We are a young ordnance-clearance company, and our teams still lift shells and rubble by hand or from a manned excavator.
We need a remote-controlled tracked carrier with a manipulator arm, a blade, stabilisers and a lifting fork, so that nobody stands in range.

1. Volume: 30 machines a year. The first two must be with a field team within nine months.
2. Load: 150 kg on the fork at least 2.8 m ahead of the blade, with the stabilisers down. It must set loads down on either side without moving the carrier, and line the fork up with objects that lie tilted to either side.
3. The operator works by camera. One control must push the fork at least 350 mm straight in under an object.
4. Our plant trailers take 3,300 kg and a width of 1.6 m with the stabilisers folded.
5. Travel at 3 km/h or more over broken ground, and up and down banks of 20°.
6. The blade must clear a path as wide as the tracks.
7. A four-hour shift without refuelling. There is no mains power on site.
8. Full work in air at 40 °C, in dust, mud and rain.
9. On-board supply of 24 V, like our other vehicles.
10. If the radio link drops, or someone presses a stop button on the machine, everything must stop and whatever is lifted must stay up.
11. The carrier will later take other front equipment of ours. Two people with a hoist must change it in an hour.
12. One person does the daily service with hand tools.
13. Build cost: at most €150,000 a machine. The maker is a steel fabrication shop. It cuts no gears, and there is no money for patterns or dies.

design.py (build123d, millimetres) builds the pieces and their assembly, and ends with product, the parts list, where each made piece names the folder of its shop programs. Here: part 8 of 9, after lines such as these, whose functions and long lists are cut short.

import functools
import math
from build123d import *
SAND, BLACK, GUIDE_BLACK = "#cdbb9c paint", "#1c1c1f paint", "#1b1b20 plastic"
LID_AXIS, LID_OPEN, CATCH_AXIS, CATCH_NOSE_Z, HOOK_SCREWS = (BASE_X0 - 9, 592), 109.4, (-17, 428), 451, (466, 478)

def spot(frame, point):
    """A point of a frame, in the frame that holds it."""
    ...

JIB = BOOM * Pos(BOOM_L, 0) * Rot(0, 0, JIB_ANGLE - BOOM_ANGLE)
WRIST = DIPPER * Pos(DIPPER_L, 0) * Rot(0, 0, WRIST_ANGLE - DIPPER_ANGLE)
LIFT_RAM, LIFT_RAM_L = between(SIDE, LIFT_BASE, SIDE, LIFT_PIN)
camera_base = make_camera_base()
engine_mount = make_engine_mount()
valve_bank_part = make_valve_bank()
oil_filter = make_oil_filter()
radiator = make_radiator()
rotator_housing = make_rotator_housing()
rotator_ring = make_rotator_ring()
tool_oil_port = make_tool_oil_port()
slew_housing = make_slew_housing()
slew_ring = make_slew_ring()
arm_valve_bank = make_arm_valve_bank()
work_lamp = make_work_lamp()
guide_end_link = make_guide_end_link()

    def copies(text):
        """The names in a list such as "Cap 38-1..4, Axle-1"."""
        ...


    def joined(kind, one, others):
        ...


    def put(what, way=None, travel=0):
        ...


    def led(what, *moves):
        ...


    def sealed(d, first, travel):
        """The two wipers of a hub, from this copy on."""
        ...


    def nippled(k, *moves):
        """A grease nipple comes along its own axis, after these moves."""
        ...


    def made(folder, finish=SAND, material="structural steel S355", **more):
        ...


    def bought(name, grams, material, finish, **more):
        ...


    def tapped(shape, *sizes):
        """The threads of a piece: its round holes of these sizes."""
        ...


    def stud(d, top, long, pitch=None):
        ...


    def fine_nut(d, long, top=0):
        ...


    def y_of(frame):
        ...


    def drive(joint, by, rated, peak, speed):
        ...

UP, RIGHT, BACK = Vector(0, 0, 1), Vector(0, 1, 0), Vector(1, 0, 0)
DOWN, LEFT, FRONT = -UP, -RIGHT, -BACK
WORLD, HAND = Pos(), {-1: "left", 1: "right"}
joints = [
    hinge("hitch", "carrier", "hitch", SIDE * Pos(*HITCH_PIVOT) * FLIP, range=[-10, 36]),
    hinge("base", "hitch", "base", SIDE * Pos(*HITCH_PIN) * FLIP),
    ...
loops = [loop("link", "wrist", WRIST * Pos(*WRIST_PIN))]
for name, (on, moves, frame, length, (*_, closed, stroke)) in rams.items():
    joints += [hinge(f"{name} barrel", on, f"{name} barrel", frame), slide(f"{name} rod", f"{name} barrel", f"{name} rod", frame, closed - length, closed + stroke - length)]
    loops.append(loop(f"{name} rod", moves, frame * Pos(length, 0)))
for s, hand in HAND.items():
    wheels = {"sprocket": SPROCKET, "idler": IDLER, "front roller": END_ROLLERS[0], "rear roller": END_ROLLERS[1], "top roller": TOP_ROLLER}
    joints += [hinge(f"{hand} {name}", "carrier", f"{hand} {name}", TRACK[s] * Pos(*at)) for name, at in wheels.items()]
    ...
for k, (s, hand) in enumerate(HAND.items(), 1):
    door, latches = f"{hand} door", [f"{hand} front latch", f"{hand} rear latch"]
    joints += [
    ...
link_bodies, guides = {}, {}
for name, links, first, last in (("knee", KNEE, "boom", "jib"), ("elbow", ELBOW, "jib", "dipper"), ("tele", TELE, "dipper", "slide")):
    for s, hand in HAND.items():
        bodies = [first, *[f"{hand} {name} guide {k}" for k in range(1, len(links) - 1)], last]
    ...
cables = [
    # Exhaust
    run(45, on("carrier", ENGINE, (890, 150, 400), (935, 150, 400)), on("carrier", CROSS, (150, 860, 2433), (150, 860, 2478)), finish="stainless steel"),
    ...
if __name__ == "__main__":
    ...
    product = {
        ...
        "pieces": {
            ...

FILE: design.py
            "Intake floor": made("intake_floor"),
            "Intake stub": made("intake_stub"),
            "Recess cheek": made("recess_cheek"),
            "Hood rail": made("hood_rail"),
            "Door lug": made("door_lug"),
            "Strut hanger": made("strut_hanger"),
            "Mast cleat": made("mast_cleat"),
            "Nose ledge": made("nose_ledge"),
            "Hood rear left": made("hood_rear_left"),
            "Hood front left": made("hood_front_left"),
            "Hood rear right": made("hood_rear_right"),
            "Hood front right": made("hood_front_right"),
            "Door sill": made("door_sill"),
            "Door arm": made("door_arm"),
            "Strut arm": made("strut_arm"),
            "Door tube": made("door_tube"),
            "Duct wall": made("duct_wall"),
            "Duct front": made("duct_front"),
            "Duct back": made("duct_back"),
            "Duct seal": bought("self-adhesive closed-cell EPDM foam strip 15 x 10", 25, "foam", "black rubber"),
            "Hinge screw": bought("shoulder screw ISO 7379, 12 x 12, M10", 33, "steel", "blackened steel", threads=stud(10, 0, 16)),
            "Strut tube": bought("gas spring 10/22 with eyes and steel lock-open sleeve, stroke 300, length 704, 1150 N", 270, "steel", BLACK),
            "Strut rod": bought("gas spring 10/22 with eyes and steel lock-open sleeve, stroke 300, length 704, 1150 N", 490, "steel", "chrome"),
            "Strut screw": bought("shoulder screw ISO 7379, 8 x 12, M6", 12, "steel", "blackened steel", threads=stud(6, 0, 11)),
            "Mast foot": made("mast_foot"),
            "Mast roof": made("mast_roof"),
            "Mast tube": made("mast_tube"),
            "Mast doubler": made("mast_doubler"),
            "Mast bracket": made("mast_bracket"),
            "Mast cheek": made("mast_cheek"),
            "Camera shelf": made("camera_shelf"),
            "Camera base": bought("pan-tilt zoom camera 24 V 30 W, two motors with self-locking worms and encoders, IP67", 2200, "aluminium", "#2b2f38 paint", threads=tapped(camera_base, 6)),
            "Camera yoke": bought("pan-tilt zoom camera 24 V 30 W, two motors with self-locking worms and encoders, IP67", 2000, "aluminium", "#2b2f38 paint"),
            "Camera head": bought("pan-tilt zoom camera 24 V 30 W, two motors with self-locking worms and encoders, IP67", 2300, "aluminium", "#2b2f38 paint"),
            "Screw M6x16": {"bought": "ISO4762 M6x16", "finish": "zinc steel"},
            "Wall grommet": bought("push-in rubber hose bush 48 x 20", 25, "rubber NBR", "black rubber"),
            "Pin 25x56": made("pin_25x56", "chrome", "alloy steel 42CrMo4"),
            "Lift barrel": bought("hydraulic cylinder 80/40 x 124, 250 bar, sealed and greased eyes, with counterbalance valve", 8900, "steel", BLACK),
            "Lift rod": bought("hydraulic cylinder 80/40 x 124, 250 bar, sealed and greased eyes, with counterbalance valve", 4600, "steel", "chrome"),
            "Cap 44": made("cap_44"),
            "Top link": bought("turnbuckle link M27 with rod ends ISO 12240-4 K, bore 25, balls 31 wide", 3200, "steel", "zinc steel"),
            "Top link pin": bought("headed pin 25 x 74 with cross hole, hardened", 330, "steel", "zinc steel"),
            "Multi coupler": bought("hydraulic multi-coupler, 2 lines G3/4 with elbows and 12 contacts of 20 A, 250 bar", 4200, "steel", BLACK),
            "Coupler lever": bought("hydraulic multi-coupler, 2 lines G3/4 with elbows and 12 contacts of 20 A, 250 bar", 300, "steel", "red paint"),
            "Screw M8x25": {"bought": "ISO4762 M8x25", "finish": "zinc steel"},
            "Washer M16": {"bought": "ISO7089 M16"},
            "Rubber track": bought("rubber track 230 x 72 x 52, steel cords and forged links", 68000, "rubber NR", "black rubber"),
            "Access plug": bought("push-in rubber plug 32 x 20", 25, "rubber NBR", "black rubber"),
            "Sump cover": made("sump_cover"),
            "Engine mount": bought("bonded rubber mount 64 x 40 on a two-hole steel flange, M10 in its top plate, 2 kN", 420, "rubber NR", "black rubber", threads=tapped(engine_mount, 10)),
            "Bolt M8x16": {"bought": "ISO4017 M8x16"},
            "Bolt M10x25": {"bought": "ISO4017 M10x25"},
            "Valve bank": bought("closed-centre proportional valve bank, 3 sections, 24 V 1.5 A coils, CAN, 190 bar", 8500, "cast iron", BLACK, threads=tapped(valve_bank_part, 8)),
            "Bolt M8x20": {"bought": "ISO4017 M8x20"},
            "Oil filter": bought("in-line hydraulic filter 10 um, 160 l/min, 250 bar, screwed bowl, with bypass valve and blockage indicator", 7000, "steel", "blue paint", threads=tapped(oil_filter, 8)),
            "Bolt M10x16": {"bought": "ISO4017 M10x16"},
            "Cooler": bought("aluminium oil cooler 440 x 400, 15 kW, 160 l/min, with bypass valve and fan 24 V 400 W", 14000, "aluminium", BLACK),
            "Radiator": bought("aluminium radiator 440 x 400, 35 kW, 32 mm spigots, with vent nipple and fan 24 V 600 W", 15000, "aluminium", BLACK, threads=tapped(radiator, 8)),
            "Header tank": bought("coolant header tank 2 l, with 1 bar pressure cap, vent and make-up spigots", 900, "aluminium", "aluminium"),
            "Screw M8x16": {"bought": "ISO4762 M8x16", "finish": "zinc steel"},
            "Battery": bought("lead-acid battery 12 V 60 Ah, case L2, with terminal clamps", 15500, "PP", "black plastic"),
            "Battery fuse": bought("battery terminal clamp with cube fuse 250 A, 58 V", 140, "copper", "red plastic"),
            "Battery strap": made("battery_strap", BLACK),
            "Bolt M10x210": {"bought": "ISO4017 M10x210"},
            "Box lid": made("box_lid", "grey paint"),
            "Screw M5x12": {"bought": "ISO4762 M5x12", "finish": "zinc steel"},
            "Emergency stop body": bought("emergency stop button 22 mm, 40 mm head, twist release, 2 NC", 14, "PA6", "black plastic", threads=stud(22, -0.5, 12.5, 1.5)),
            "Emergency stop head": bought("emergency stop button 22 mm, 40 mm head, twist release, 2 NC", 14, "PA6", "red plastic"),
            "Emergency stop nut": bought("emergency stop button 22 mm, 40 mm head, twist release, 2 NC", 4, "PA6", "grey plastic", threads=fine_nut(22, 6, -2)),
            "Emergency stop contacts": bought("emergency stop button 22 mm, 40 mm head, twist release, 2 NC", 28, "PA6", "grey plastic"),
            "Isolator": bought("battery isolator 24 V 250 A with removable key, 22 mm neck", 180, "PA6", "black plastic", threads=stud(22, 12, 12, 1.5)),
            "Panel nut": bought("panel nut M22 x 1.5", 4, "PA6", "grey plastic", threads=fine_nut(22, 6)),
            "Aerial": bought("rod aerial with spring foot and M8 stud", 220, "steel", "#3a3a3c paint", threads=stud(8, 0, 15)),
            "Nut M8": {"bought": "ISO7040 M8"},
            "Nose cover": made("nose_cover"),
            "Hood grommet": bought("push-in rubber grommet 36 x 4", 8, "rubber EPDM", "black rubber"),
            "Hood latch": bought("recessed quarter-turn latch with T-handle, cam and detents, lockable", 290, "zinc", "black plastic"),
            "Latch cam": bought("recessed quarter-turn latch with T-handle, cam and detents, lockable", 90, "zinc", "black plastic"),
            "Bolt M8x25": {"bought": "ISO4017 M8x25"},
            "Whip aerial": bought("whip aerial with M8 stud", 60, "steel", BLACK, threads=stud(8, 0, 17)),
            "Base top": made("base_top"),
            "Base front": made("base_front"),
            "Bank post": made("bank_post"),
            "Bank seat": made("bank_seat"),
            "Base back": made("base_back"),
            "Chest floor": made("chest_floor"),
            "Chest": made("chest"),
            "Base side": made("base_side"),
            "Boss 25x33": made("boss_25x33"),
            "Blade": made("blade"),
            "Cutting edge": made("cutting_edge", SAND, "wear steel 450 HB"),
            "Blade bar": made("blade_bar"),
            "Bar sleeve": made("bar_sleeve"),
            "Blade rib": made("blade_rib"),
            "Leg bracket rear": made("leg_bracket_rear"),
            "Leg bracket front": made("leg_bracket_front"),
            "Boss 30x20": made("boss_30x20"),
            "Boss 35x50": made("boss_35x50"),
            "Wing left": made("wing_left"),
            "Boss 25x115": made("boss_25x115"),
            "Wing doubler": made("wing_doubler"),
            "Flag peg": made("flag_peg"),
            "Leg rest": made("leg_rest"),
            "Top link lug": made("top_link_lug"),
            "Wing right": made("wing_right"),
            "Leg bottom": made("leg_bottom"),
            "Leg side": made("leg_side"),
            "Sleeve 30x106": made("sleeve_30x106"),
            "Boss 35x35": made("boss_35x35"),
            "Leg top": made("leg_top"),
            "Foot lug": made("foot_lug"),
            "Sleeve 25x44": made("sleeve_25x44"),
            "Foot plate": made("foot_plate"),
            "Foot ear": made("foot_ear"),
            "Bush 30": bought("wrapped bronze plain bearing ISO 3547 with grease pockets and oil hole, bore 30, seat 34, 30 long", 51, "bronze CuSn8", "bronze"),
            "Pin 25x66": made("pin_25x66", "chrome", "alloy steel 42CrMo4"),
            "Turret plate": made("turret_plate"),
            "Turret lug": made("turret_lug"),
            "Turret side": made("turret_side"),
            "Boss 40x36": made("boss_40x36"),
            "Bank plate": made("bank_plate"),
            "Lamp hood": made("lamp_hood"),
            "Cover shell": made("cover_shell"),
            "Cover floor": made("cover_floor"),
            "Cover side": made("cover_side"),
            "Cover back": made("cover_back"),
            "Bolt M6x10": {"bought": "ISO4017 M6x10"},
            "Boom back": made("boom_back"),
            "Boom front": made("boom_front"),
            "Boom side": made("boom_side"),
            "Sleeve 40x300": made("sleeve_40x300"),
            "Boss 40x20": made("boss_40x20"),
            "Boss 40x51": made("boss_40x51"),
            "Boom saddle": made("boom_saddle"),
            "Boom rib": made("boom_rib"),
            "Boom lug": made("boom_lug"),
            "Boom doubler": made("boom_doubler"),
            "Pin doubler": made("pin_doubler"),
            "Boom guide bracket": made("boom_guide_bracket", BLACK),
            "Bush 40": bought("wrapped bronze plain bearing ISO 3547 with grease pockets and oil hole, bore 40, seat 44, 40 long", 90, "bronze CuSn8", "bronze"),
            "Bush 40x50": bought("wrapped bronze plain bearing ISO 3547 with grease pockets and oil hole, bore 40, seat 44, 50 long", 113, "bronze CuSn8", "bronze"),
            "Jib top": made("jib_top"),
            "Jib bottom": made("jib_bottom"),
            "Jib end": made("jib_end"),
            "Jib rib": made("jib_rib"),
            "Jib bulkhead": made("jib_bulkhead"),
            "Jib side": made("jib_side"),
            "Jib doubler": made("jib_doubler"),
            "Sleeve 40x159": made("sleeve_40x159"),
            "Boss 40x58": made("boss_40x58"),
            "Boss 30x60": made("boss_30x60"),
            "Jib fork": made("jib_fork"),
            "Jib guide bracket": made("jib_guide_bracket", BLACK),
            "Elbow guide bracket": made("elbow_guide_bracket", BLACK),
            "Dipper tube": made("dipper_tube"),
            "Pad seat": made("pad_seat"),
            "Dipper head": made("dipper_head"),
            "Apex doubler": made("apex_doubler"),
            "Boss 30x26": made("boss_30x26"),
            "Dipper brow": made("dipper_brow"),
            "Sleeve 40x143": made("sleeve_40x143"),
            "Boss 25x56": made("boss_25x56"),
            "Dipper collar": made("dipper_collar"),
            "Mount rail": made("mount_rail"),
            "Dipper guide bracket": made("dipper_guide_bracket"),
            "Slide tube": made("slide_tube"),
            "Slide cheek": made("slide_cheek"),
            "Sleeve 30x169": made("sleeve_30x169"),
            "Sleeve 25x169": made("sleeve_25x169"),
            "Boss 25x46": made("boss_25x46"),
            "Stowing lug": made("stowing_lug"),
            "Stowing bar": made("stowing_bar"),
            "Carriage seat": made("carriage_seat"),
            "Carriage side": made("carriage_side"),
            "Carriage skirt": made("carriage_skirt"),
            "Carriage web": made("carriage_web"),
            "Boss 30x45": made("boss_30x45"),
            "Carriage guide bracket": made("carriage_guide_bracket"),
            "Hose comb": made("hose_comb"),
            "Heel pad": made("heel_pad", "black plastic", "acetal (POM)"),
            "Wear shim": made("wear_shim", "stainless steel", "stainless steel 304"),
            "Wear plate": made("wear_plate", "black plastic", "acetal (POM)"),
            "Side wear plate": made("side_wear_plate", "black plastic", "acetal (POM)"),
            "Bulkhead union": bought("bulkhead union M22 x 1.5, with two hose ferrules", 160, "steel", "zinc steel", threads=stud(22, 0, 20, 1.5)),
            "Bulkhead nut": bought("bulkhead nut M22 x 1.5", 18, "steel", "zinc steel", threads=fine_nut(22, 8)),
            "Telescope barrel": bought("hydraulic cylinder 50/30 x 402, 250 bar, sealed and greased eyes, with counterbalance valve", 8900, "steel", SAND),
            "Telescope rod": bought("hydraulic cylinder 50/30 x 402, 250 bar, sealed and greased eyes, with counterbalance valve", 4800, "steel", "chrome"),
            "Pin 25x124": made("pin_25x124", "chrome", "alloy steel 42CrMo4"),
            "Pin 25x144": made("pin_25x144", "chrome", "alloy steel 42CrMo4"),
            "Slide pad": made("slide_pad", "black plastic", "acetal (POM)"),
            "Pad shim": made("pad_shim", "stainless steel", "stainless steel 304"),
            "Pad cover": made("pad_cover"),
            "Mount plate": made("mount_plate"),
            "Tube camera": bought("tube camera 24 V 4 W with arm, IP68", 1100, "aluminium", "dark grey paint"),
            "Link web": made("link_web"),
            "Link side": made("link_side"),
            "Boss 44x66": made("boss_44x66"),
            "Wrist plate": made("wrist_plate"),
            "Wrist cheek": made("wrist_cheek"),
            "Coupler plate": made("coupler_plate"),
            "Coupler side": made("coupler_side"),
            "Coupler hood": made("coupler_hood"),
            "Coupler back": made("coupler_back"),
            "Fork plate": made("fork_plate", SAND, "wear steel 450 HB"),
            "Tine": made("tine", SAND, "wear steel 450 HB"),
            "Tine web": made("tine_web", SAND, "wear steel 450 HB"),
            "Hanger plate": made("hanger_plate"),
            "Hanger bar": made("hanger_bar"),
            "Bar cone": made("bar_cone"),
            "Rotator housing": bought("worm gearbox rotator 45:1 with 50 cm3 orbital motor and rotary union, 1.9 kNm", 15000, "ductile iron", SAND, threads=tapped(rotator_housing, 12)),
            "Rotator motor": bought("worm gearbox rotator 45:1 with 50 cm3 orbital motor and rotary union, 1.9 kNm", 5500, "cast iron", SAND),
            "Rotary union": bought("worm gearbox rotator 45:1 with 50 cm3 orbital motor and rotary union, 1.9 kNm", 1500, "steel", "zinc steel"),
            "Rotator worm": bought("worm gearbox rotator 45:1 with 50 cm3 orbital motor and rotary union, 1.9 kNm", 1800, "steel", "steel"),
            "Rotator ring": bought("worm gearbox rotator 45:1 with 50 cm3 orbital motor and rotary union, 1.9 kNm", 11000, "steel", SAND, threads=tapped(rotator_ring, 12)),
            "Screw M12x40": {"bought": "ISO4762 M12x40", "finish": "zinc steel"},
            "Dowel 10x30": {"bought": "ISO2338 10x30"},
            "Tool oil port": bought("flat-face coupler block, 2 lines G3/8, 250 bar", 850, "steel", BLACK, threads=tapped(tool_oil_port, 6)),
            "Chest lid": made("chest_lid"),
            "Lid hinge": bought("torque hinge 50 x 50, 2 Nm, zinc die-cast", 50, "zinc", "black plastic"),
            "Hinge leaf": bought("torque hinge 50 x 50, 2 Nm, zinc die-cast", 50, "zinc", "black plastic"),
            "Screw M6x20": {"bought": "ISO4762 M6x20", "finish": "zinc steel"},
            "Nut M6": {"bought": "ISO7040 M6"},
            "Lid catch": bought("toggle latch 75 x 25, zinc steel, 750 N", 25, "steel", "zinc steel"),
            "Catch lever": bought("toggle latch 75 x 25, zinc steel, 750 N", 20, "steel", "zinc steel"),
            "Catch hook": bought("catch plate 39 x 18, zinc steel", 12, "steel", "zinc steel"),
            "Leg barrel": bought("hydraulic cylinder 63/35 x 180, 250 bar, sealed and greased eyes, with counterbalance valve", 6300, "steel", SAND),
            "Leg rod": bought("hydraulic cylinder 63/35 x 180, 250 bar, sealed and greased eyes, with counterbalance valve", 3900, "steel", "chrome"),
            "Pin 35x137": made("pin_35x137", "chrome", "alloy steel 42CrMo4"),
            "Cap 54": made("cap_54"),
            "Pin 30x148": made("pin_30x148", "chrome", "alloy steel 42CrMo4"),
            "Pin 35x107": made("pin_35x107", "chrome", "alloy steel 42CrMo4"),
            "Wing hatch": made("wing_hatch"),
            "Tommy bar": made("tommy_bar", "zinc steel"),
            "Bolt M6x12": {"bought": "ISO4017 M6x12"},
            "Slew housing": bought("worm gearbox slew drive 62:1 with 100 cm3 orbital motor, adjustable relief valves and absolute encoder, 5 kNm", 30000, "ductile iron", SAND, threads=tapped(slew_housing, 16)),
            "Slew motor": bought("worm gearbox slew drive 62:1 with 100 cm3 orbital motor, adjustable relief valves and absolute encoder, 5 kNm", 6500, "cast iron", BLACK),
            "Slew worm": bought("worm gearbox slew drive 62:1 with 100 cm3 orbital motor, adjustable relief valves and absolute encoder, 5 kNm", 2600, "steel", "steel"),
            "Slew ring": bought("worm gearbox slew drive 62:1 with 100 cm3 orbital motor, adjustable relief valves and absolute encoder, 5 kNm", 24000, "steel", SAND, threads=tapped(slew_ring, 16)),
            "Swivel body": bought("swivel joint, 2 oil passages G3/4, 250 bar, with a slip ring of 12 ways, 20 A", 4600, "steel", BLACK),
            "Swivel spindle": bought("swivel joint, 2 oil passages G3/4, 250 bar, with a slip ring of 12 ways, 20 A", 6200, "steel", "zinc steel"),
            "Screw M16x45": {"bought": "ISO4762 M16x45", "finish": "zinc steel"},
            "Arm valve bank": bought("closed-centre proportional valve bank, 8 sections, 24 V 1.5 A coils, CAN, 190 bar", 30000, "cast iron", BLACK, threads=tapped(arm_valve_bank, 8)),
            "Camera switch": bought("three-channel camera switch with lamp outputs, 24 V, IP67", 400, "aluminium", "black paint"),
            "Screw M8x20": {"bought": "ISO4762 M8x20", "finish": "zinc steel"},
            "Work lamp": bought("LED work lamp with camera, 24 V 20 W, IP68", 550, "aluminium", "black plastic", threads=tapped(work_lamp, 6)),
            "Screw M6x12": {"bought": "ISO4762 M6x12", "finish": "zinc steel"},
            "Boom barrel": bought("hydraulic cylinder 100/45 x 270, 250 bar, sealed and greased eyes, with counterbalance valve", 16200, "steel", SAND),
            "Boom rod": bought("hydraulic cylinder 100/45 x 270, 250 bar, sealed and greased eyes, with counterbalance valve", 9100, "steel", "chrome"),
            "Pin 35x72": made("pin_35x72", "chrome", "alloy steel 42CrMo4"),
            "Pin 35x88": made("pin_35x88", "chrome", "alloy steel 42CrMo4"),
            "Pin 40x374": made("pin_40x374", "chrome", "alloy steel 42CrMo4"),
            "Jib barrel": bought("hydraulic cylinder 85/45 x 255, 250 bar, cross-drilled base, sealed and greased eyes, with counterbalance valve", 9800, "steel", SAND),
            "Jib rod": bought("hydraulic cylinder 85/45 x 255, 250 bar, cross-drilled base, sealed and greased eyes, with counterbalance valve", 6800, "steel", "chrome"),
            "Pin 40x200": made("pin_40x200", "chrome", "alloy steel 42CrMo4"),
            "Pin 40x158": made("pin_40x158", "chrome", "alloy steel 42CrMo4"),
            "Pin 40x184": made("pin_40x184", "chrome", "alloy steel 42CrMo4"),
            "Dipper barrel": bought("hydraulic cylinder 63/35 x 435, 250 bar, sealed and greased eyes, with counterbalance valve", 11000, "steel", SAND),
            "Dipper rod": bought("hydraulic cylinder 63/35 x 435, 250 bar, sealed and greased eyes, with counterbalance valve", 6900, "steel", "chrome"),
            "Pin 30x157": made("pin_30x157", "chrome", "alloy steel 42CrMo4"),
            "Pin 30x142": made("pin_30x142", "chrome", "alloy steel 42CrMo4"),
            "Tool barrel": bought("hydraulic cylinder 55/30 x 355, 250 bar, sealed and greased eyes, with counterbalance valve", 8600, "steel", SAND),
            "Tool rod": bought("hydraulic cylinder 55/30 x 355, 250 bar, sealed and greased eyes, with counterbalance valve", 4500, "steel", "chrome"),
            "Pin 30x127": made("pin_30x127", "chrome", "alloy steel 42CrMo4"),
            "Rocker": made("rocker"),
            "Rocker guard": made("rocker_guard"),
            "Pin 25x200": made("pin_25x200", "chrome", "alloy steel 42CrMo4"),
            "Pin 30x200": made("pin_30x200", "chrome", "alloy steel 42CrMo4"),
            "Pin 25x292": bought("hitch pin 25 x 292 with pull knob and taper nose, hardened", 1500, "steel", "zinc steel"),
            "Linch pin": bought("linch pin 6 x 32, DIN 11023", 14, "steel", "zinc steel"),
            "Linch ring": bought("linch pin 6 x 32, DIN 11023", 10, "spring steel", "zinc steel"),
            "Guide end link": bought("energy chain 62 x 48, pitch 54, closed links, end links with brass inserts", 50, "PA6-GF30", GUIDE_BLACK, threads=tapped(guide_end_link, 5)),
            "Guide inner link": bought("energy chain 62 x 48, pitch 54, closed links, end links with brass inserts", 50, "PA6-GF30", GUIDE_BLACK),
            "Guide outer link": bought("energy chain 62 x 48, pitch 54, closed links, end links with brass inserts", 50, "PA6-GF30", GUIDE_BLACK),
            "Pin 25x180": made("pin_25x180", "chrome", "alloy steel 42CrMo4"),
            "Pin flag": made("pin_flag", "zinc steel"),
            "Pin 25x77": made("pin_25x77", "chrome", "alloy steel 42CrMo4"),
        },
        "bodies": {
            "carrier": copies("Tub floor-1"),
            "hitch": copies("Torque tube-1, Tube plug-1..2, Lift lever-1..2, Hitch arm-1..2, Boss 28x30-1..4, Bush 25-1..4, Cap screw-15..16, Pin 35x72-2, Cap 54-3..4, "
                "Wiper 25-1..8, Grease nipple-1..4"),
            "left idler": copies("Idler-1"),
            "left front bogie": copies("Bush 25-5..6, Axle-1..2, Bolt M12x25-1..4, Sleeve 25x189-1, Bogie plate-1..2, Wiper 25-9..10, Grease nipple-5"),
            "left front bogie roller 1": copies("Roller-1"),
            "left front bogie roller 2": copies("Roller-2"),
            "left rear bogie": copies("Bush 25-7..8, Axle-3..4, Bolt M12x25-5..8, Sleeve 25x189-2, Bogie plate-3..4, Wiper 25-11..12, Grease nipple-6"),
            "left rear bogie roller 1": copies("Roller-3"),
            "left rear bogie roller 2": copies("Roller-4"),
            "left sprocket": copies("Travel hub-1, Sprocket-1, Screw M10x35-1..6"),
            "left front roller": copies("Roller-5"),
            "left rear roller": copies("Roller-6"),
            "left top roller": copies("Roller-7"),
            "right idler": copies("Idler-2"),
            "right front bogie": copies("Bush 25-9..10, Axle-8..9, Bolt M12x25-9..12, Sleeve 25x189-3, Bogie plate-5..6, Wiper 25-13..14, Grease nipple-7"),
            "right front bogie roller 1": copies("Roller-8"),
            "right front bogie roller 2": copies("Roller-9"),
            "right rear bogie": copies("Bush 25-11..12, Axle-10..11, Bolt M12x25-13..16, Sleeve 25x189-4, Bogie plate-7..8, Wiper 25-15..16, Grease nipple-8"),
            "right rear bogie roller 1": copies("Roller-10"),
            "right rear bogie roller 2": copies("Roller-11"),
            "right sprocket": copies("Travel hub-2, Sprocket-2, Screw M10x35-7..12"),
            "right front roller": copies("Roller-12"),
            "right rear roller": copies("Roller-13"),
            "right top roller": copies("Roller-14"),
            "left door": copies("Hood rear left-1, Hood front left-1, Door sill-1, Door arm-1, Strut arm-1, Door tube-1, Duct wall-1, Duct front-1, "
                "Duct back-1, Duct seal-1, Strut screw-1, Hood latch-1..2, Screw M4x8-23..30"),
            "left front latch": copies("Latch cam-1"),
            "left rear latch": copies("Latch cam-2"),
            "left strut tube": copies("Strut tube-1"),
            "left strut rod": copies("Strut rod-1"),
            "right door": copies("Hood rear right-1, Hood front right-1, Door sill-2, Door arm-2, Strut arm-2, Door tube-2, Duct wall-2, Duct front-2, "
                "Duct back-2, Duct seal-2, Strut screw-2, Hood latch-3..4, Screw M4x8-31..38"),
            "right front latch": copies("Latch cam-3"),
            "right rear latch": copies("Latch cam-4"),
            "right strut tube": copies("Strut tube-2"),
            "right strut rod": copies("Strut rod-2"),
            "camera yoke": copies("Camera yoke-1"),
            "camera head": copies("Camera head-1"),
            "lift barrel": copies("Lift barrel-1"),
            "lift rod": copies("Lift rod-1"),
            "left top link": copies("Top link-1"),
            "right top link": copies("Top link-2"),
            "coupler lever": copies("Coupler lever-1"),
            "stop head": copies("Emergency stop head-1"),
            "base": copies("Lashing ring-5..6, Cap 38-23..26, Cap screw-25..28, Cap screw-31..34, Cap screw-65..68, Screw M4x8-39..42, Screw M6x16-19..22, "
                "Cap 44-1..4, Valve bank-2, Bolt M8x25-5..8, Base top-1, Base front-1, Base back-1, Chest floor-1, Chest-1, Base side-1..2, "
                "Boss 25x33-1..4, Blade-1, Cutting edge-1, Blade bar-1, Leg bracket rear-1..2, Leg bracket front-1..2, Boss 30x20-1..4, "
                "Boss 35x50-1..4, Wing left-1, Boss 25x115-1..2, Wing doubler-1..2, Leg rest-1..2, Top link lug-1..2, Wing right-1, "
                "Lid hinge-1..2, Lid catch-1..2, Pin 35x137-1..2, Cap 54-5..6, Cap 54-9..10, Pin 30x148-1..2, "
                "Wing hatch-1..2, Bolt M6x12-1..8, Slew housing-1, Slew motor-1, Screw M16x45-1..12, Pin 25x180-1..2, Pin 25x77-1..2, "
                "Flag peg-1..2, Pin flag-1..2, Bolt M10x25-9..10, Linch pin-4..5, Linch ring-4..5, Bolt M6x10-9..12, "
                "Bank post-1..4, Bank seat-1, Bolt M8x20-30..33, Bar sleeve-1..2, Blade rib-1, Tommy bar-1, Swivel body-1, Screw M8x25-3..6"),
            "chest lid": copies("Chest lid-1, Hinge leaf-1..2, Screw M6x20-1..4, Nut M6-1..4, Catch hook-1..2, Screw M4x8-43..46"),
            "left catch": copies("Catch lever-1"),
            "right catch": copies("Catch lever-2"),
            "left leg": copies("Bush 25x15-1..2, Cap screw-29..30, Leg bottom-1, Leg side-1..2, Sleeve 30x106-1, Boss 35x35-1..2, Leg top-1, Foot lug-1, "
                "Sleeve 25x44-1, Bush 30-1..2, Cap 54-7..8, Pin 35x107-1, Wiper 30-1..2, Wiper 25-17..18, Grease nipple-9, Grease nipple-11"),
            "left foot": copies("Cap 38-13..14, Cap screw-17..18, Foot plate-1, Foot ear-1..2, Pin 25x66-1"),
            "right leg": copies("Bush 25x15-3..4, Cap screw-35..36, Leg bottom-2, Leg side-3..4, Sleeve 30x106-2, Boss 35x35-3..4, Leg top-2, Foot lug-2, "
                "Sleeve 25x44-2, Bush 30-3..4, Cap 54-11..12, Pin 35x107-2, Wiper 30-3..4, Wiper 25-19..20, Grease nipple-10, Grease nipple-12"),
            "right foot": copies("Cap 38-15..16, Cap screw-19..20, Foot plate-2, Foot ear-3..4, Pin 25x66-2"),
            "turret": copies("Cap screw-37..40, Bolt M8x16-9..14, Turret plate-1, Turret lug-1..2, Turret side-1..2, Boss 40x36-1..2, Bank plate-1, "
                "Lamp hood-1..2, Cover shell-1, Cover floor-1, Cover side-1..2, Cover back-1, Bolt M6x10-1..8, Cap 54-13..16, Slew ring-1, "
                "Screw M16x45-13..24, Arm valve bank-1, Screw M8x20-1..4, Work lamp-1..2, Screw M6x12-3..4, Pin 35x72-3, Pin 40x374-1, "
                "Dowel 10x30-3..4, Camera switch-1, Screw M4x8-47..48, Swivel spindle-1"),
            "boom": copies("Cap screw-41..46, Screw M5x12-9..12, Boom back-1, Boom front-1, Boom side-1..2, Sleeve 40x300-1, Boss 40x20-1..2, "
                "Boss 40x51-1..2, Boom saddle-1, Boom lug-1..2, Boom doubler-1..2, Boom guide bracket-1..2, Bush 40-1..2, Cap 54-17..22, "
                "Pin 35x88-1, Pin 40x200-1..2, Guide end link-1, Guide end link-3, Boom rib-1..2, Pin doubler-1..2, Wiper 40-1..2, Grease nipple-13"),
            "jib": copies("Cap screw-47..52, Cap 44-5..6, Screw M5x12-13..20, Boss 40x20-3..4, Bush 40-3..4, Jib top-1, Jib bottom-1, Jib end-1, "
                "Jib side-1..2, Jib doubler-1..2, Sleeve 40x159-1, Boss 40x58-1..2, Boss 30x60-1..2, Jib fork-1..2, Jib guide bracket-1..2, Elbow guide bracket-1..2, "
                "Cap 54-23..26, Pin 40x158-1, Pin 40x184-1, Pin 30x157-1, Guide end link-2, Guide end link-4..5, Guide end link-7, "
                "Jib rib-1..2, Jib bulkhead-1, Pin doubler-3..4, Wiper 40-3..4, Grease nipple-14"),
            "dipper": copies("Cap 38-19..20, Cap screw-23..24, Cap screw-53..54, Screw M6x16-9..16, Cap 44-7..8, Bolt M8x20-9..24, Bolt M8x20-29, "
                "Screw M5x12-21..28, Bush 40-5..6, Apex doubler-1..2, Boss 30x26-1..2, Dipper tube-1, Pad seat-1..4, Dipper head-1..2, Dipper brow-1, "
                "Sleeve 40x143-1, Boss 25x56-1..2, Dipper collar-1..2, Mount rail-1..2, Dipper guide bracket-1..4, Telescope barrel-1, "
                "Pin 25x144-1, Slide pad-1..4, Pad shim-1..4, Pad cover-1..4, Mount plate-1..2, Tube camera-1, Pin 30x142-1, Guide end link-6, "
                "Guide end link-8..9, Guide end link-11, Wear shim-5..8, Wear plate-3..4, Side wear plate-3..4, Wiper 40-5..6, Grease nipple-15"),
            "slide": copies("Bush 25-13..14, Cap 38-17..18, Cap screw-21..22, Cap screw-55..56, Cap 44-9..10, Bolt M8x20-25..28, Screw M5x12-29..32, "
                "Bush 30-5..6, Slide tube-1, Slide cheek-1..2, Sleeve 30x169-1, Sleeve 25x169-1, Boss 25x46-1..2, Stowing lug-1..2, Stowing bar-1, "
                "Carriage seat-1, Carriage side-1..2, Carriage web-1, Boss 30x45-1..2, Carriage guide bracket-1..2, Hose comb-1..2, Heel pad-1..4, "
                "Bulkhead union-1..4, Bulkhead nut-1..4, Telescope rod-1, Pin 25x124-1, Slide pad-5, Pad shim-5..6, Pad cover-5, Pin 30x127-1, "
                "Guide end link-10, Guide end link-12, Carriage skirt-1..2, Wear shim-1..4, Wear plate-1..2, Side wear plate-1..2, "
                "Wiper 30-5..6, Wiper 25-21..22, Grease nipple-16..17"),
            "link": copies("Bush 40x50-1..2, Bush 30-7..8, Sleeve 30x169-2, Link web-1, Link side-1..2, Boss 44x66-1..2, "
                "Wiper 30-7..8, Wiper 40-7..10, Grease nipple-18..20"),
            "wrist": copies("Cap screw-61..64, Cap 44-11..14, Wrist plate-1, Wrist cheek-1..2, Rotator housing-1, Rotator motor-1, Rotary union-1, "
                "Screw M12x40-1..8, Pin 30x200-1..2"),
            "tool": copies("Screw M6x16-17..18, Coupler plate-1, Coupler side-1..2, Coupler hood-1, Coupler back-1, "
                "Fork plate-1, Tine-1..5, Tine web-1..4, Hanger plate-1..2, Hanger bar-1..2, Rotator ring-1, Screw M12x40-9..14, Tool oil port-1, "
                "Pin 25x292-1, Dowel 10x30-1..2, Bar cone-1..4, Linch pin-3, Linch ring-3"),
            "rotator worm": copies("Rotator worm-1"),
            "left leg barrel": copies("Leg barrel-1"),
            "left leg rod": copies("Leg rod-1"),
            "right leg barrel": copies("Leg barrel-2"),
            "right leg rod": copies("Leg rod-2"),
            "slew worm": copies("Slew worm-1"),
            "boom barrel": copies("Boom barrel-1"),
            "boom rod": copies("Boom rod-1"),
            "jib barrel": copies("Jib barrel-1"),
            "jib rod": copies("Jib rod-1"),
            "dipper barrel": copies("Dipper barrel-1"),
            "dipper rod": copies("Dipper rod-1"),
            "tool barrel": copies("Tool barrel-1"),
            "tool rod": copies("Tool rod-1"),
            "rocker": copies("Cap 38-21..22, Cap screw-57..60, Cap 54-27..28, Rocker-1..2, Rocker guard-1, Pin 25x200-1, Pin 40x200-3"),
            **link_bodies,
        },
        # Each screw that has no lock nut is set with thread locker, which isn't listed as a join
        "joins": [
            # hull
            *joined("weld", "Front wall-1", "Tub floor-1, Tub side-1..2, Fender-1..2, Hitch tower-1..4, Lift lug-1..2, Nose plate-1, Wall rib-1"),
            *joined("weld", "Fender-1", "Tub side-1, Tail skid-1, Latch keeper-1..2, Nose plate-1, Nose cheek left-1, Tail cheek left-1, Tail plate-1"),
            *joined("weld", "Fender-2", "Tub side-2, Tail skid-2, Latch keeper-3..4, Nose plate-1, Nose cheek right-1, Tail cheek right-1, Tail plate-1"),
            *joined("weld", "Tub side-1", "Tub floor-1, Tub slope-1, Engine bearer-1, Engine bearer-3, Lifting post-1, Tail plate-1"),
            *joined("weld", "Tub side-2", "Tub floor-1, Tub slope-1, Engine bearer-2, Engine bearer-4, Lifting post-2, Tail plate-1"),
            *joined("weld", "Tub floor-1", "Tub slope-1, Battery frame-1"),
            *joined("weld", "Tub side-2", "Lead clamp-1..3"),
            *joined("weld", "Post tie-1", "Lifting post-1..2"),
            *joined("weld", "Nose plate-1", "Nose cheek left-1, Nose cheek right-1"),
            *joined("weld", "Tail plate-1", "Tail cheek left-1, Tail cheek right-1, Hood tab-3..4"),
            *joined("weld", "Lifting post-1", "Hood tab-1"),
            *joined("weld", "Lifting post-2", "Hood tab-2"),
            # hitch frame
            *joined("weld", "Torque tube-1", "Lift lever-1..2, Hitch arm-1..2, Tube plug-1..2"),
            *joined("weld", "Hitch arm-1", "Boss 28x30-1..2"),
            *joined("weld", "Hitch arm-2", "Boss 28x30-3..4"),
            # left track frame
            *joined("weld", "Track inner plate-1", "Track shelf-1, Roller spacer-1, Roller spacer-3, Roller spacer-5, Spring abutment-1, Spring cover-1, Boss 25x18-1, Boss 25x18-3, "
                    "Frame pad-1..3, Motor ring-1"),
            *joined("weld", "Track outer plate-1", "Track shelf-1, Frame lip-1, Roller spacer-2, Roller spacer-4, Roller spacer-6, Spring abutment-1, Spring cover-1, Boss 25x18-2, "
                    "Boss 25x18-4, Lashing ring-1..2, Pin guard-1..2, Frame brow-1"),
            *joined("weld", "Spring cover-1", "Spring abutment-1, Yoke keeper-1..2"),
            *joined("weld", "Spring abutment-1", "Track shelf-1, Yoke keeper-1..2"),
            # left yoke
            *joined("weld", "Yoke back-1", "Yoke side-1..2"),
            # left front bogie frame
            *joined("weld", "Sleeve 25x189-1", "Bogie plate-1..2"),
            # left rear bogie frame
            *joined("weld", "Sleeve 25x189-2", "Bogie plate-3..4"),
            # right track frame
            *joined("weld", "Track inner plate-2", "Track shelf-2, Roller spacer-8, Roller spacer-10, Roller spacer-12, Spring abutment-2, Spring cover-2, Boss 25x18-6, "
                    "Boss 25x18-8, Frame pad-4..6, Motor ring-2"),
            *joined("weld", "Track outer plate-2", "Track shelf-2, Frame lip-2, Roller spacer-7, Roller spacer-9, Roller spacer-11, Spring abutment-2, Spring cover-2, Boss 25x18-5, "
                    "Boss 25x18-7, Lashing ring-3..4, Pin guard-3..4, Frame brow-2"),
            *joined("weld", "Spring cover-2", "Spring abutment-2, Yoke keeper-3..4"),
            *joined("weld", "Spring abutment-2", "Track shelf-2, Yoke keeper-3..4"),
            # right yoke
            *joined("weld", "Yoke back-2", "Yoke side-3..4"),
            # right front bogie frame
            *joined("weld", "Sleeve 25x189-3", "Bogie plate-5..6"),
            # right rear bogie frame
            *joined("weld", "Sleeve 25x189-4", "Bogie plate-7..8"),
            # left tank
            *joined("weld", "Tank front left-1", "Tank bottom-1, Tank top-1, Small stub-1..2, Tank drain-1"),
            *joined("weld", "Tank top-1", "Tank bottom-1, Tank end-1, Filler-1"),
            *joined("weld", "Tank bottom-1", "Tank end-1, Tank baffle-1..2"),
            *joined("weld", "Pickup pipe-1", "Tank front left-1, Tank baffle-1"),
            # right tank
            *joined("weld", "Tank front right-1", "Tank bottom-2, Tank top-2, Suction stub-1, Return stub-1, Drain stub-1, Tank drain-2"),

            *joined("weld", "Tank top-2", "Tank bottom-2, Tank end-2, Filler-2"),
            *joined("weld", "Tank bottom-2", "Tank end-2, Tank baffle-3..4"),
            *joined("weld", "Return pipe-1", "Tank front right-1, Tank baffle-3..4"),
            # box shell
            *joined("weld", "Control deck-1", "Box plate-1, Box side-1..2, Box end-1, Box gland plate-1"),
            *joined("weld", "Box rim-1", "Box side-1..2, Box end-1, Box gland plate-1, Lid stop-1"),
            *joined("weld", "Box side-1", "Box end-1, Box gland plate-1"),
            *joined("weld", "Box side-2", "Box end-1, Box gland plate-1"),
            # hood
            *joined("weld", "Hood top-1", "Hood slope-1, Recess cheek-1..2, Hood rail-1..2, Door lug-1..4, Strut hanger-1..2, Mast cleat-1..2"),
            *joined("weld", "Hood slope-1", "Recess cheek-1..2, Hood rail-1..2"),
            *joined("weld", "Intake box-1", "Hood top-1, Hood slope-1, Intake floor-1, Intake stub-1"),
            *joined("weld", "Intake floor-1", "Hood slope-1"),
            *joined("weld", "Hood rail-1", "Door lug-1..2, Strut hanger-1"),
            *joined("weld", "Hood rail-2", "Door lug-3..4, Strut hanger-2"),
            *joined("weld", "Mast roof-1", "Mast foot-1..2"),
            # left door
            *joined("weld", "Hood rear left-1", "Hood front left-1, Door sill-1, Door arm-1, Strut arm-1, Duct wall-1, Duct back-1"),
            *joined("weld", "Hood front left-1", "Door sill-1, Duct wall-1, Duct front-1, Duct back-1"),
            *joined("weld", "Door tube-1", "Door arm-1, Strut arm-1"),
            *joined("weld", "Duct wall-1", "Duct front-1, Duct back-1"),
            *joined("glue", "Duct wall-1", "Duct seal-1"),
            # right door
            *joined("weld", "Hood rear right-1", "Hood front right-1, Door sill-2, Door arm-2, Strut arm-2, Duct wall-2, Duct back-2"),
            *joined("weld", "Hood front right-1", "Door sill-2, Duct wall-2, Duct front-2, Duct back-2"),
            *joined("weld", "Door tube-2", "Door arm-2, Strut arm-2"),
            *joined("weld", "Duct wall-2", "Duct front-2, Duct back-2"),
            *joined("glue", "Duct wall-2", "Duct seal-2"),
            # mast frame
            *joined("weld", "Mast tube-1", "Mast doubler-1..2, Mast cheek-1..2, Mast bracket-1"),
            *joined("weld", "Camera shelf-1", "Mast cheek-1..2"),
            # base frame
            *joined("weld", "Base side-1", "Base top-1, Base front-1, Base back-1, Chest floor-1, Boss 25x33-1..2, Blade-1, Leg bracket rear-2, Leg bracket front-2, "
                    "Wing right-1"),
            *joined("weld", "Base side-2", "Base top-1, Base front-1, Base back-1, Chest floor-1, Boss 25x33-3..4, Blade-1, Leg bracket rear-1, Leg bracket front-1, "
                    "Wing left-1"),
            *joined("weld", "Wing left-1", "Lashing ring-5, Leg bracket front-1, Boss 25x115-1, Wing doubler-1, Leg rest-1, Top link lug-1, Flag peg-1"),
            *joined("weld", "Wing right-1", "Lashing ring-6, Leg bracket front-2, Boss 25x115-2, Wing doubler-2, Leg rest-2, Top link lug-2, Flag peg-2"),
            *joined("weld", "Base front-1", "Base top-1, Chest floor-1, Chest-1, Bank post-1..4"),
            *joined("weld", "Blade-1", "Cutting edge-1, Blade bar-1"),
            *joined("weld", "Blade bar-1", "Bar sleeve-1..2"),
            *joined("weld", "Blade rib-1", "Blade-1, Base side-1..2"),
            *joined("weld", "Leg bracket rear-1", "Boss 30x20-1, Boss 35x50-1"),
            *joined("weld", "Leg bracket front-1", "Boss 30x20-2, Boss 35x50-2"),
            *joined("weld", "Leg bracket rear-2", "Boss 30x20-4, Boss 35x50-4"),
            *joined("weld", "Leg bracket front-2", "Boss 30x20-3, Boss 35x50-3"),
            *joined("weld", "Base top-1", "Base back-1"),
            *joined("weld", "Chest floor-1", "Chest-1"),
            *joined("weld", "Boss 25x115-1", "Wing doubler-1"),
            *joined("weld", "Boss 25x115-2", "Wing doubler-2"),
            # left leg frame
            *joined("weld", "Leg side-1", "Leg bottom-1, Sleeve 30x106-1, Boss 35x35-1, Leg top-1"),
            *joined("weld", "Leg side-2", "Leg bottom-1, Sleeve 30x106-1, Boss 35x35-2, Leg top-1"),
            *joined("weld", "Foot lug-1", "Leg top-1, Leg bottom-1, Sleeve 25x44-1"),
            # left foot
            *joined("weld", "Foot plate-1", "Foot ear-1..2"),
            # right leg frame
            *joined("weld", "Leg side-3", "Leg bottom-2, Sleeve 30x106-2, Boss 35x35-3, Leg top-2"),
            *joined("weld", "Leg side-4", "Leg bottom-2, Sleeve 30x106-2, Boss 35x35-4, Leg top-2"),
            *joined("weld", "Foot lug-2", "Leg top-2, Leg bottom-2, Sleeve 25x44-2"),
            # right foot
            *joined("weld", "Foot plate-2", "Foot ear-3..4"),
            # turret frame
            *joined("weld", "Turret plate-1", "Turret lug-1..2, Turret side-1..2, Bank plate-1, Lamp hood-1..2"),
            *joined("weld", "Bank plate-1", "Turret lug-1..2, Turret side-1..2"),
            *joined("weld", "Turret side-1", "Boss 40x36-1"),
            *joined("weld", "Turret side-2", "Boss 40x36-2"),
            # turret cover
            *joined("weld", "Cover shell-1", "Cover side-1..2"),
            *joined("weld", "Cover floor-1", "Cover side-1..2"),
            # boom frame
            *joined("weld", "Boom side-1", "Boom back-1, Boom front-1, Sleeve 40x300-1, Boss 40x20-1, Boss 40x51-1, Boom saddle-1, Boom doubler-1, Pin doubler-1, Boom guide bracket-1"),
            *joined("weld", "Boom side-2", "Boom back-1, Boom front-1, Sleeve 40x300-1, Boss 40x20-2, Boss 40x51-2, Boom saddle-1, Boom doubler-2, Pin doubler-2, Boom guide bracket-2"),
            *joined("weld", "Boom saddle-1", "Boom back-1, Boom lug-1..2"),
            *joined("weld", "Boom rib-1", "Boom back-1, Boom front-1, Sleeve 40x300-1, Boss 40x51-1"),
            *joined("weld", "Boom rib-2", "Boom back-1, Boom front-1, Sleeve 40x300-1, Boss 40x51-2"),
            # jib frame
            *joined("weld", "Jib side-1", "Jib top-1, Jib bottom-1, Jib end-1, Jib doubler-1, Sleeve 40x159-1, Boss 40x58-1, Boss 30x60-1, Jib fork-1, Jib guide bracket-1, "
                    "Pin doubler-3"),
            *joined("weld", "Pin doubler-3", "Elbow guide bracket-1"),
            *joined("weld", "Jib side-2", "Jib top-1, Jib bottom-1, Jib end-1, Jib doubler-2, Sleeve 40x159-1, Boss 40x58-2, Boss 30x60-2, Jib fork-2, Jib guide bracket-2, "
                    "Pin doubler-4"),
            *joined("weld", "Pin doubler-4", "Elbow guide bracket-2"),
            *joined("weld", "Jib end-1", "Jib top-1, Jib bottom-1"),
            *joined("weld", "Jib bulkhead-1", "Jib top-1, Jib bottom-1, Jib side-1..2, Jib rib-1..2"),
            *joined("weld", "Jib rib-1", "Jib top-1, Jib bottom-1, Sleeve 40x159-1, Boss 40x58-1, Boss 30x60-1"),
            *joined("weld", "Jib rib-2", "Jib top-1, Jib bottom-1, Sleeve 40x159-1, Boss 40x58-2, Boss 30x60-2"),
            *joined("weld", "Sleeve 40x159-1", "Jib doubler-1..2"),
            *joined("weld", "Jib fork-1", "Boss 40x20-3"),
            *joined("weld", "Jib fork-2", "Boss 40x20-4"),
            # dipper frame
            *joined("weld", "Dipper tube-1", "Pad seat-1..4, Dipper head-1..2, Dipper collar-1..2"),
            *joined("weld", "Dipper head-1", "Apex doubler-1, Boss 30x26-1, Dipper brow-1, Sleeve 40x143-1, Boss 25x56-1, Dipper guide bracket-1, Dipper guide bracket-3"),
            *joined("weld", "Dipper head-2", "Apex doubler-2, Boss 30x26-2, Dipper brow-1, Sleeve 40x143-1, Boss 25x56-2, Dipper guide bracket-2, Dipper guide bracket-4"),
            *joined("weld", "Dipper collar-1", "Mount rail-1..2"),
            *joined("weld", "Dipper collar-2", "Mount rail-1..2"),
            *joined("weld", "Apex doubler-1", "Boss 30x26-1"),
            *joined("weld", "Apex doubler-2", "Boss 30x26-2"),
            # slide frame
            *joined("weld", "Slide tube-1", "Slide cheek-1..2, Sleeve 25x169-1, Boss 25x46-1..2, Stowing lug-1..2, Carriage seat-1"),
            *joined("weld", "Carriage side-1", "Carriage seat-1, Carriage web-1, Boss 30x45-1, Carriage guide bracket-1, Hose comb-1"),
            *joined("weld", "Carriage side-2", "Carriage seat-1, Carriage web-1, Boss 30x45-2, Carriage guide bracket-2, Hose comb-2"),
            *joined("weld", "Carriage seat-1", "Slide cheek-1..2, Carriage skirt-1..2"),
            *joined("weld", "Carriage skirt-1", "Carriage side-1"),
            *joined("weld", "Carriage skirt-2", "Carriage side-2"),
            *joined("weld", "Slide cheek-1", "Sleeve 30x169-1, Sleeve 25x169-1, Boss 25x46-1"),
            *joined("weld", "Slide cheek-2", "Sleeve 30x169-1, Sleeve 25x169-1, Boss 25x46-2"),
            *joined("weld", "Stowing bar-1", "Stowing lug-1..2"),
            # link frame
            *joined("weld", "Link side-1", "Sleeve 30x169-2, Link web-1, Boss 44x66-1"),
            *joined("weld", "Link side-2", "Sleeve 30x169-2, Link web-1, Boss 44x66-2"),
            # left rocker
            *joined("weld", "Rocker-1", "Rocker guard-1"),
            # wrist frame
            *joined("weld", "Wrist plate-1", "Wrist cheek-1..2"),
            # coupler
            *joined("weld", "Coupler plate-1", "Coupler side-1..2, Coupler hood-1"),
            *joined("weld", "Coupler side-1", "Coupler hood-1, Coupler back-1"),
            *joined("weld", "Coupler side-2", "Coupler hood-1, Coupler back-1"),
            # fork
            *joined("weld", "Fork plate-1", "Tine-1..5, Tine web-1..4, Hanger plate-1..2"),
            *joined("weld", "Tine-2", "Tine web-1..2"),
            *joined("weld", "Tine-3", "Tine web-2..3"),
            *joined("weld", "Tine-4", "Tine web-3..4"),
            *joined("weld", "Hanger plate-1", "Hanger bar-1..2, Bar cone-1..2"),
            *joined("weld", "Hanger plate-2", "Hanger bar-1..2, Bar cone-3..4"),
            *joined("weld", "Tine-1", "Tine web-1"),
            *joined("weld", "Tine-5", "Tine web-4"),
            # bushes, wipers, pads and latches
            *joined("press", "Boss 28x30-1", "Bush 25-1, Wiper 25-1..2"),
            *joined("press", "Boss 28x30-2", "Bush 25-2, Wiper 25-3..4"),
            *joined("press", "Boss 28x30-3", "Bush 25-3, Wiper 25-5..6"),
            *joined("press", "Boss 28x30-4", "Bush 25-4, Wiper 25-7..8"),
            *joined("press", "Sleeve 25x189-1", "Bush 25-5..6, Wiper 25-9..10"),
            *joined("press", "Sleeve 25x189-2", "Bush 25-7..8, Wiper 25-11..12"),
            *joined("press", "Sleeve 25x189-3", "Bush 25-9..10, Wiper 25-13..14"),
            *joined("press", "Sleeve 25x189-4", "Bush 25-11..12, Wiper 25-15..16"),
            *joined("glue", "Box rim-1", "Lid gasket-1"),
            *joined("clamp", "Battery-2", "Battery fuse-1"),
            *joined("press", "Sleeve 30x106-1", "Bush 30-1..2, Wiper 30-1..2"),
            *joined("press", "Sleeve 25x44-1", "Bush 25x15-1..2, Wiper 25-17..18"),
            *joined("press", "Sleeve 30x106-2", "Bush 30-3..4, Wiper 30-3..4"),
            *joined("press", "Sleeve 25x44-2", "Bush 25x15-3..4, Wiper 25-19..20"),
            *joined("press", "Sleeve 40x300-1", "Bush 40-1..2, Wiper 40-1..2"),
            *joined("press", "Sleeve 40x159-1", "Bush 40-3..4, Wiper 40-3..4"),
            *joined("press", "Sleeve 30x169-1", "Bush 30-5..6, Wiper 30-5..6"),
            *joined("press", "Sleeve 25x169-1", "Bush 25-13..14, Wiper 25-21..22"),
            *joined("press", "Slide tube-1", "Heel pad-1..4"),
            *[[f"Heel pad-{k}", name, "press"] for k, name in enumerate(copies("Side wear plate-1, Wear plate-1, Side wear plate-2, Wear plate-2"), 1)],
            *joined("press", "Sleeve 40x143-1", "Bush 40-5..6, Wiper 40-5..6"),
            *joined("press", "Boss 44x66-1", "Bush 40x50-1, Wiper 40-7..8"),
            *joined("press", "Boss 44x66-2", "Bush 40x50-2, Wiper 40-9..10"),
            *joined("press", "Sleeve 30x169-2", "Bush 30-7..8, Wiper 30-7..8"),
            *joined("press", "Rotator ring-1", "Dowel 10x30-1..2"),
            *joined("press", "Slew ring-1", "Dowel 10x30-3..4"),
        ],
        "joints": joints,
        "loops": loops,
        "stops": [{"joint": "chest lid", "at": LID_OPEN, "between": ["Chest lid-1", "Slew housing-1"]}],
        "couples": [
            {"follows": "slew worm", "drive": "slew", "ratio": 62, "between": ["Slew worm-1", "Slew ring-1"], "unit": True},
            {"follows": "rotator worm", "drive": "rotator", "ratio": 45, "between": ["Rotator worm-1", "Rotator ring-1"], "unit": True},
            *[{"follows": f"{hand} idler", "drive": f"{hand} sprocket", "between": [f"Idler-{k}", f"Sprocket-{k}"], "belt": f"Rubber track-{k}"} for k, hand in enumerate(HAND.values(), 1)],
        ],
        # Cylinders are rated at 150 bar, with their peak at 190 bar, in mid-stroke and in the way that lifts; the tracks' peak is at 300 bar.
        # In its worst pose, 150 kg on the fork take 138 bar at the boom, 150 at the jib, 149 at the dipper, 90 at the tool and 142 at the hitch.
        "drives": [
            *[drive(f"{hand} sprocket", f"Travel motor-{k}, Travel hub-{k}", 2000, 2400, 440) for k, hand in enumerate(HAND.values(), 1)],
            drive("hitch", "Lift barrel-1, Lift rod-1", 7400, 9400, 12),
            *[drive(f"{hand} leg", f"Leg barrel-{k}, Leg rod-{k}", 5500, 7000, 25) for k, hand in enumerate(HAND.values(), 1)],
            drive("slew", "Slew motor-1, Slew worm-1", 4000, 5000, 24),
            drive("boom", "Boom barrel-1, Boom rod-1", 16000, 20000, 20),
            drive("jib", "Jib barrel-1, Jib rod-1", 14000, 18000, 20),
            drive("dipper", "Dipper barrel-1, Dipper rod-1", 9000, 11400, 25),
            drive("telescope", "Telescope barrel-1, Telescope rod-1", 18000, 23000, 150),
            drive("tool pitch", "Tool barrel-1, Tool rod-1", 4000, 5000, 40),
            drive("rotator", "Rotator motor-1, Rotator worm-1", 1500, 1900, 48),
            drive("camera pan", "Camera base-1, Camera yoke-1", 5, 8, 60),
            drive("camera tilt", "Camera yoke-1, Camera head-1", 5, 8, 40),
        ],
        "tools": [{"on": "Tine-3", "at": list(spot(WRIST, (300, -800))), "payload_kg": 150}],  # with the stabilisers down
        "cables": cables,
        "order": [
            {"group": "hull", "steps": [
                put("Tub floor-1"), put("Tub slope-1", UP, 20), put("Tub side-1..2", UP, 370), put("Front wall-1", UP, 370),
                put("Battery frame-1", UP, 640), put("Wall rib-1", UP, 30), put("Lead clamp-1..3", UP, 420),
                put("Engine bearer-1..4", UP, 520), put("Fender-1", LEFT, 30), put("Fender-2", RIGHT, 30),
                put("Tail skid-1", LEFT, 220), put("Tail skid-2", RIGHT, 220), put("Lifting post-1..2", UP, 910), put("Post tie-1", UP, 470),
                put("Latch keeper-1..4", UP, 730), put("Hitch tower-1..4", UP, 940), put("Lift lug-1..2", UP, 490), put("Nose plate-1", UP, 760),
                put("Nose cheek left-1", LEFT, 50), put("Tail cheek left-1", UP, 670), put("Nose cheek right-1", RIGHT, 50),
                put("Tail cheek right-1", UP, 670), put("Tail plate-1", UP, 670), put("Hood tab-1..2", UP, 140), led("Hood tab-3..4", FRONT * 70, UP * 60),
            ]},
            put("@hull"), put("Wall grommet-1", BACK, 40),
            {"group": "hitch", "steps": [
                {"group": "hitch frame", "steps": [
                    put("Torque tube-1"), put("Lift lever-1..2", LEFT, 280), put("Hitch arm-1", RIGHT, 30), put("Hitch arm-2", LEFT, 30),
                    put("Boss 28x30-1..2", RIGHT, 40), put("Boss 28x30-3..4", LEFT, 40), put("Tube plug-1", LEFT, 20), put("Tube plug-2", RIGHT, 20),
                ]},
                put("@hitch frame"), put("Bush 25-1..2", RIGHT, 30), put("Bush 25-3..4", LEFT, 30),
                *sealed(25, 1, 490), *sealed(25, 3, 490), *sealed(25, 5, 490), *sealed(25, 7, 490), *[nippled(k, DOWN * 300) for k in (1, 2, 3, 4)],
            ]},
            put("@hitch", FRONT, 90), put("Pin 25x56-1", LEFT, 330), led("Cap 38-9", RIGHT * 15, UP * 900), put("Cap 38-10", LEFT, 270),
            put("Cap screw-9", RIGHT, 750), put("Cap screw-10", LEFT, 290), put("Pin 25x56-2", RIGHT, 330), put("Cap 38-11", RIGHT, 270),
            led("Cap 38-12", LEFT * 15, UP * 900), put("Cap screw-11", RIGHT, 290), led("Cap screw-12", LEFT * 30, UP * 900),
            put("Tower spacer-1..4", FRONT, 380), put("Bolt M12x75-1..2", LEFT, 340), put("Bolt M12x75-3..4", RIGHT, 340),
            led("Nut M12-1..2", RIGHT * 30, FRONT * 380), led("Nut M12-3..4", LEFT * 30, FRONT * 380),
            put("Lift barrel-1, Lift rod-1", -y_of(LIFT_RAM), 410), led("Pin 35x72-1", LEFT * 80, UP * 480), led("Cap 54-1", RIGHT * 15, UP * 490),
            led("Cap 54-2", LEFT * 15, UP * 490), led("Cap screw-13", RIGHT * 30, UP * 480), led("Cap screw-14", LEFT * 30, UP * 480),
            led("Pin 35x72-2", LEFT * 80, UP * 960), led("Cap 54-3", RIGHT * 15, UP * 970), led("Cap 54-4", LEFT * 15, UP * 970),
            led("Cap screw-15", RIGHT * 30, UP * 960), led("Cap screw-16", LEFT * 30, UP * 960), put("Top link-1", UP, 670),
            put("Top link-2", UP, 670), led("Top link pin-1", RIGHT * 85, UP * 530), led("Top link pin-2", LEFT * 85, UP * 530),
            put("Linch pin-1..2", UP, 550), put("Linch ring-1", LEFT, 280), put("Linch ring-2", RIGHT, 280),
            put("Multi coupler-1, Coupler lever-1", FRONT, 480), put("Screw M8x25-1..2", FRONT, 500),
            {"group": "left track unit", "steps": [
                {"group": "left track frame", "steps": [
                    put("Track shelf-1"), put("Track inner plate-1", UP, 170), put("Track outer plate-1", UP, 360), put("Frame lip-1", UP, 360),
                    put("Roller spacer-1..2", BACK, 1500), put("Roller spacer-3..6", UP, 350), put("Spring abutment-1", UP, 200),
                    put("Spring cover-1", UP, 190), put("Yoke keeper-1..2", FRONT, 430), put("Boss 25x18-1", RIGHT, 20), put("Boss 25x18-2", LEFT, 30),
                    put("Boss 25x18-3", RIGHT, 30), put("Boss 25x18-4", LEFT, 30), put("Frame pad-1..3", UP, 220), put("Lashing ring-1..2", UP, 290),
                    put("Motor ring-1", RIGHT, 30), put("Pin guard-1..2", LEFT, 40), put("Frame brow-1", LEFT, 40),
                ]},
                put("@left track frame"),
                {"group": "left tensioner", "steps": [
                    put("Track tensioner-1"),
                    {"group": "left yoke", "steps": [
                        put("Yoke back-1"), put("Yoke side-1..2", UP, 100),
                    ]},
                    put("@left yoke", UP, 110), put("Bolt M16x40-1", FRONT, 240),
                    put("Idler-1, Idler axle-1", UP, 190), put("Axle dowel-1", RIGHT, 40), put("Axle dowel-2", LEFT, 40),
                    put("Bolt M12x40-15", RIGHT, 60), put("Bolt M12x40-16", LEFT, 60),
                ]},
                put("@left tensioner", FRONT, 470), led("Nut M20-1", BACK * 30, UP * 130), led("Grease valve-1", BACK * 20, UP * 130),
                put("Roller-5, Axle-5", BACK, 1540),
                put("Roller-6, Axle-6", UP, 380),
                put("Roller-7, Axle-7", UP, 130), put("Bolt M12x40-1", RIGHT, 70), put("Bolt M12x40-2", LEFT, 70), put("Bolt M12x40-3", RIGHT, 70),
                put("Bolt M12x40-4", LEFT, 70), put("Bolt M12x40-5", RIGHT, 70), put("Bolt M12x40-6", LEFT, 70),
                {"group": "left front bogie", "steps": [
                    {"group": "left front bogie frame", "steps": [
                        put("Sleeve 25x189-1"), put("Bogie plate-1..2", LEFT, 200),
                    ]},
                    put("@left front bogie frame"), put("Bush 25-5", RIGHT, 30), put("Bush 25-6", LEFT, 30), *sealed(25, 9, 20), nippled(5, DOWN * 90),
                    put("Roller-1, Axle-1", UP, 170),
                    put("Roller-2, Axle-2", UP, 170), put("Bolt M12x25-1", RIGHT, 40), put("Bolt M12x25-2", LEFT, 40),
                    put("Bolt M12x25-3", RIGHT, 40), put("Bolt M12x25-4", LEFT, 40),
                ]},
                put("@left front bogie", DOWN, 170),
                {"group": "left rear bogie", "steps": [
                    {"group": "left rear bogie frame", "steps": [
                        put("Sleeve 25x189-2"), put("Bogie plate-3..4", LEFT, 200),
                    ]},
                    put("@left rear bogie frame"), put("Bush 25-7", RIGHT, 30), put("Bush 25-8", LEFT, 30), *sealed(25, 11, 20), nippled(6, DOWN * 90),
                    put("Roller-3, Axle-3", UP, 170),
                    put("Roller-4, Axle-4", UP, 170), put("Bolt M12x25-5", RIGHT, 40), put("Bolt M12x25-6", LEFT, 40),
                    put("Bolt M12x25-7", RIGHT, 40), put("Bolt M12x25-8", LEFT, 40),
                ]},
                put("@left rear bogie", DOWN, 170), put("Pin 25x226-1", LEFT, 250), put("Cap 38-1", RIGHT, 20), put("Cap 38-2", LEFT, 30),
                put("Cap screw-1", RIGHT, 40), put("Cap screw-2", LEFT, 40), put("Pin 25x226-2", LEFT, 250), put("Cap 38-3", RIGHT, 20),
                put("Cap 38-4", LEFT, 30), put("Cap screw-3", RIGHT, 40), put("Cap screw-4", LEFT, 40),
            ]},
            put("@left track unit", LEFT, 350), put("Washer M16-1..4", UP, 990), put("Washer M16-5", y_of(JIB), 1040), put("Washer M16-6", UP, 990),
            led("Bolt M16x40-3..6", RIGHT * 55, UP * 990), led("Bolt M16x40-7", RIGHT * 55, y_of(JIB) * 1040),
            led("Bolt M16x40-8", RIGHT * 55, UP * 990),
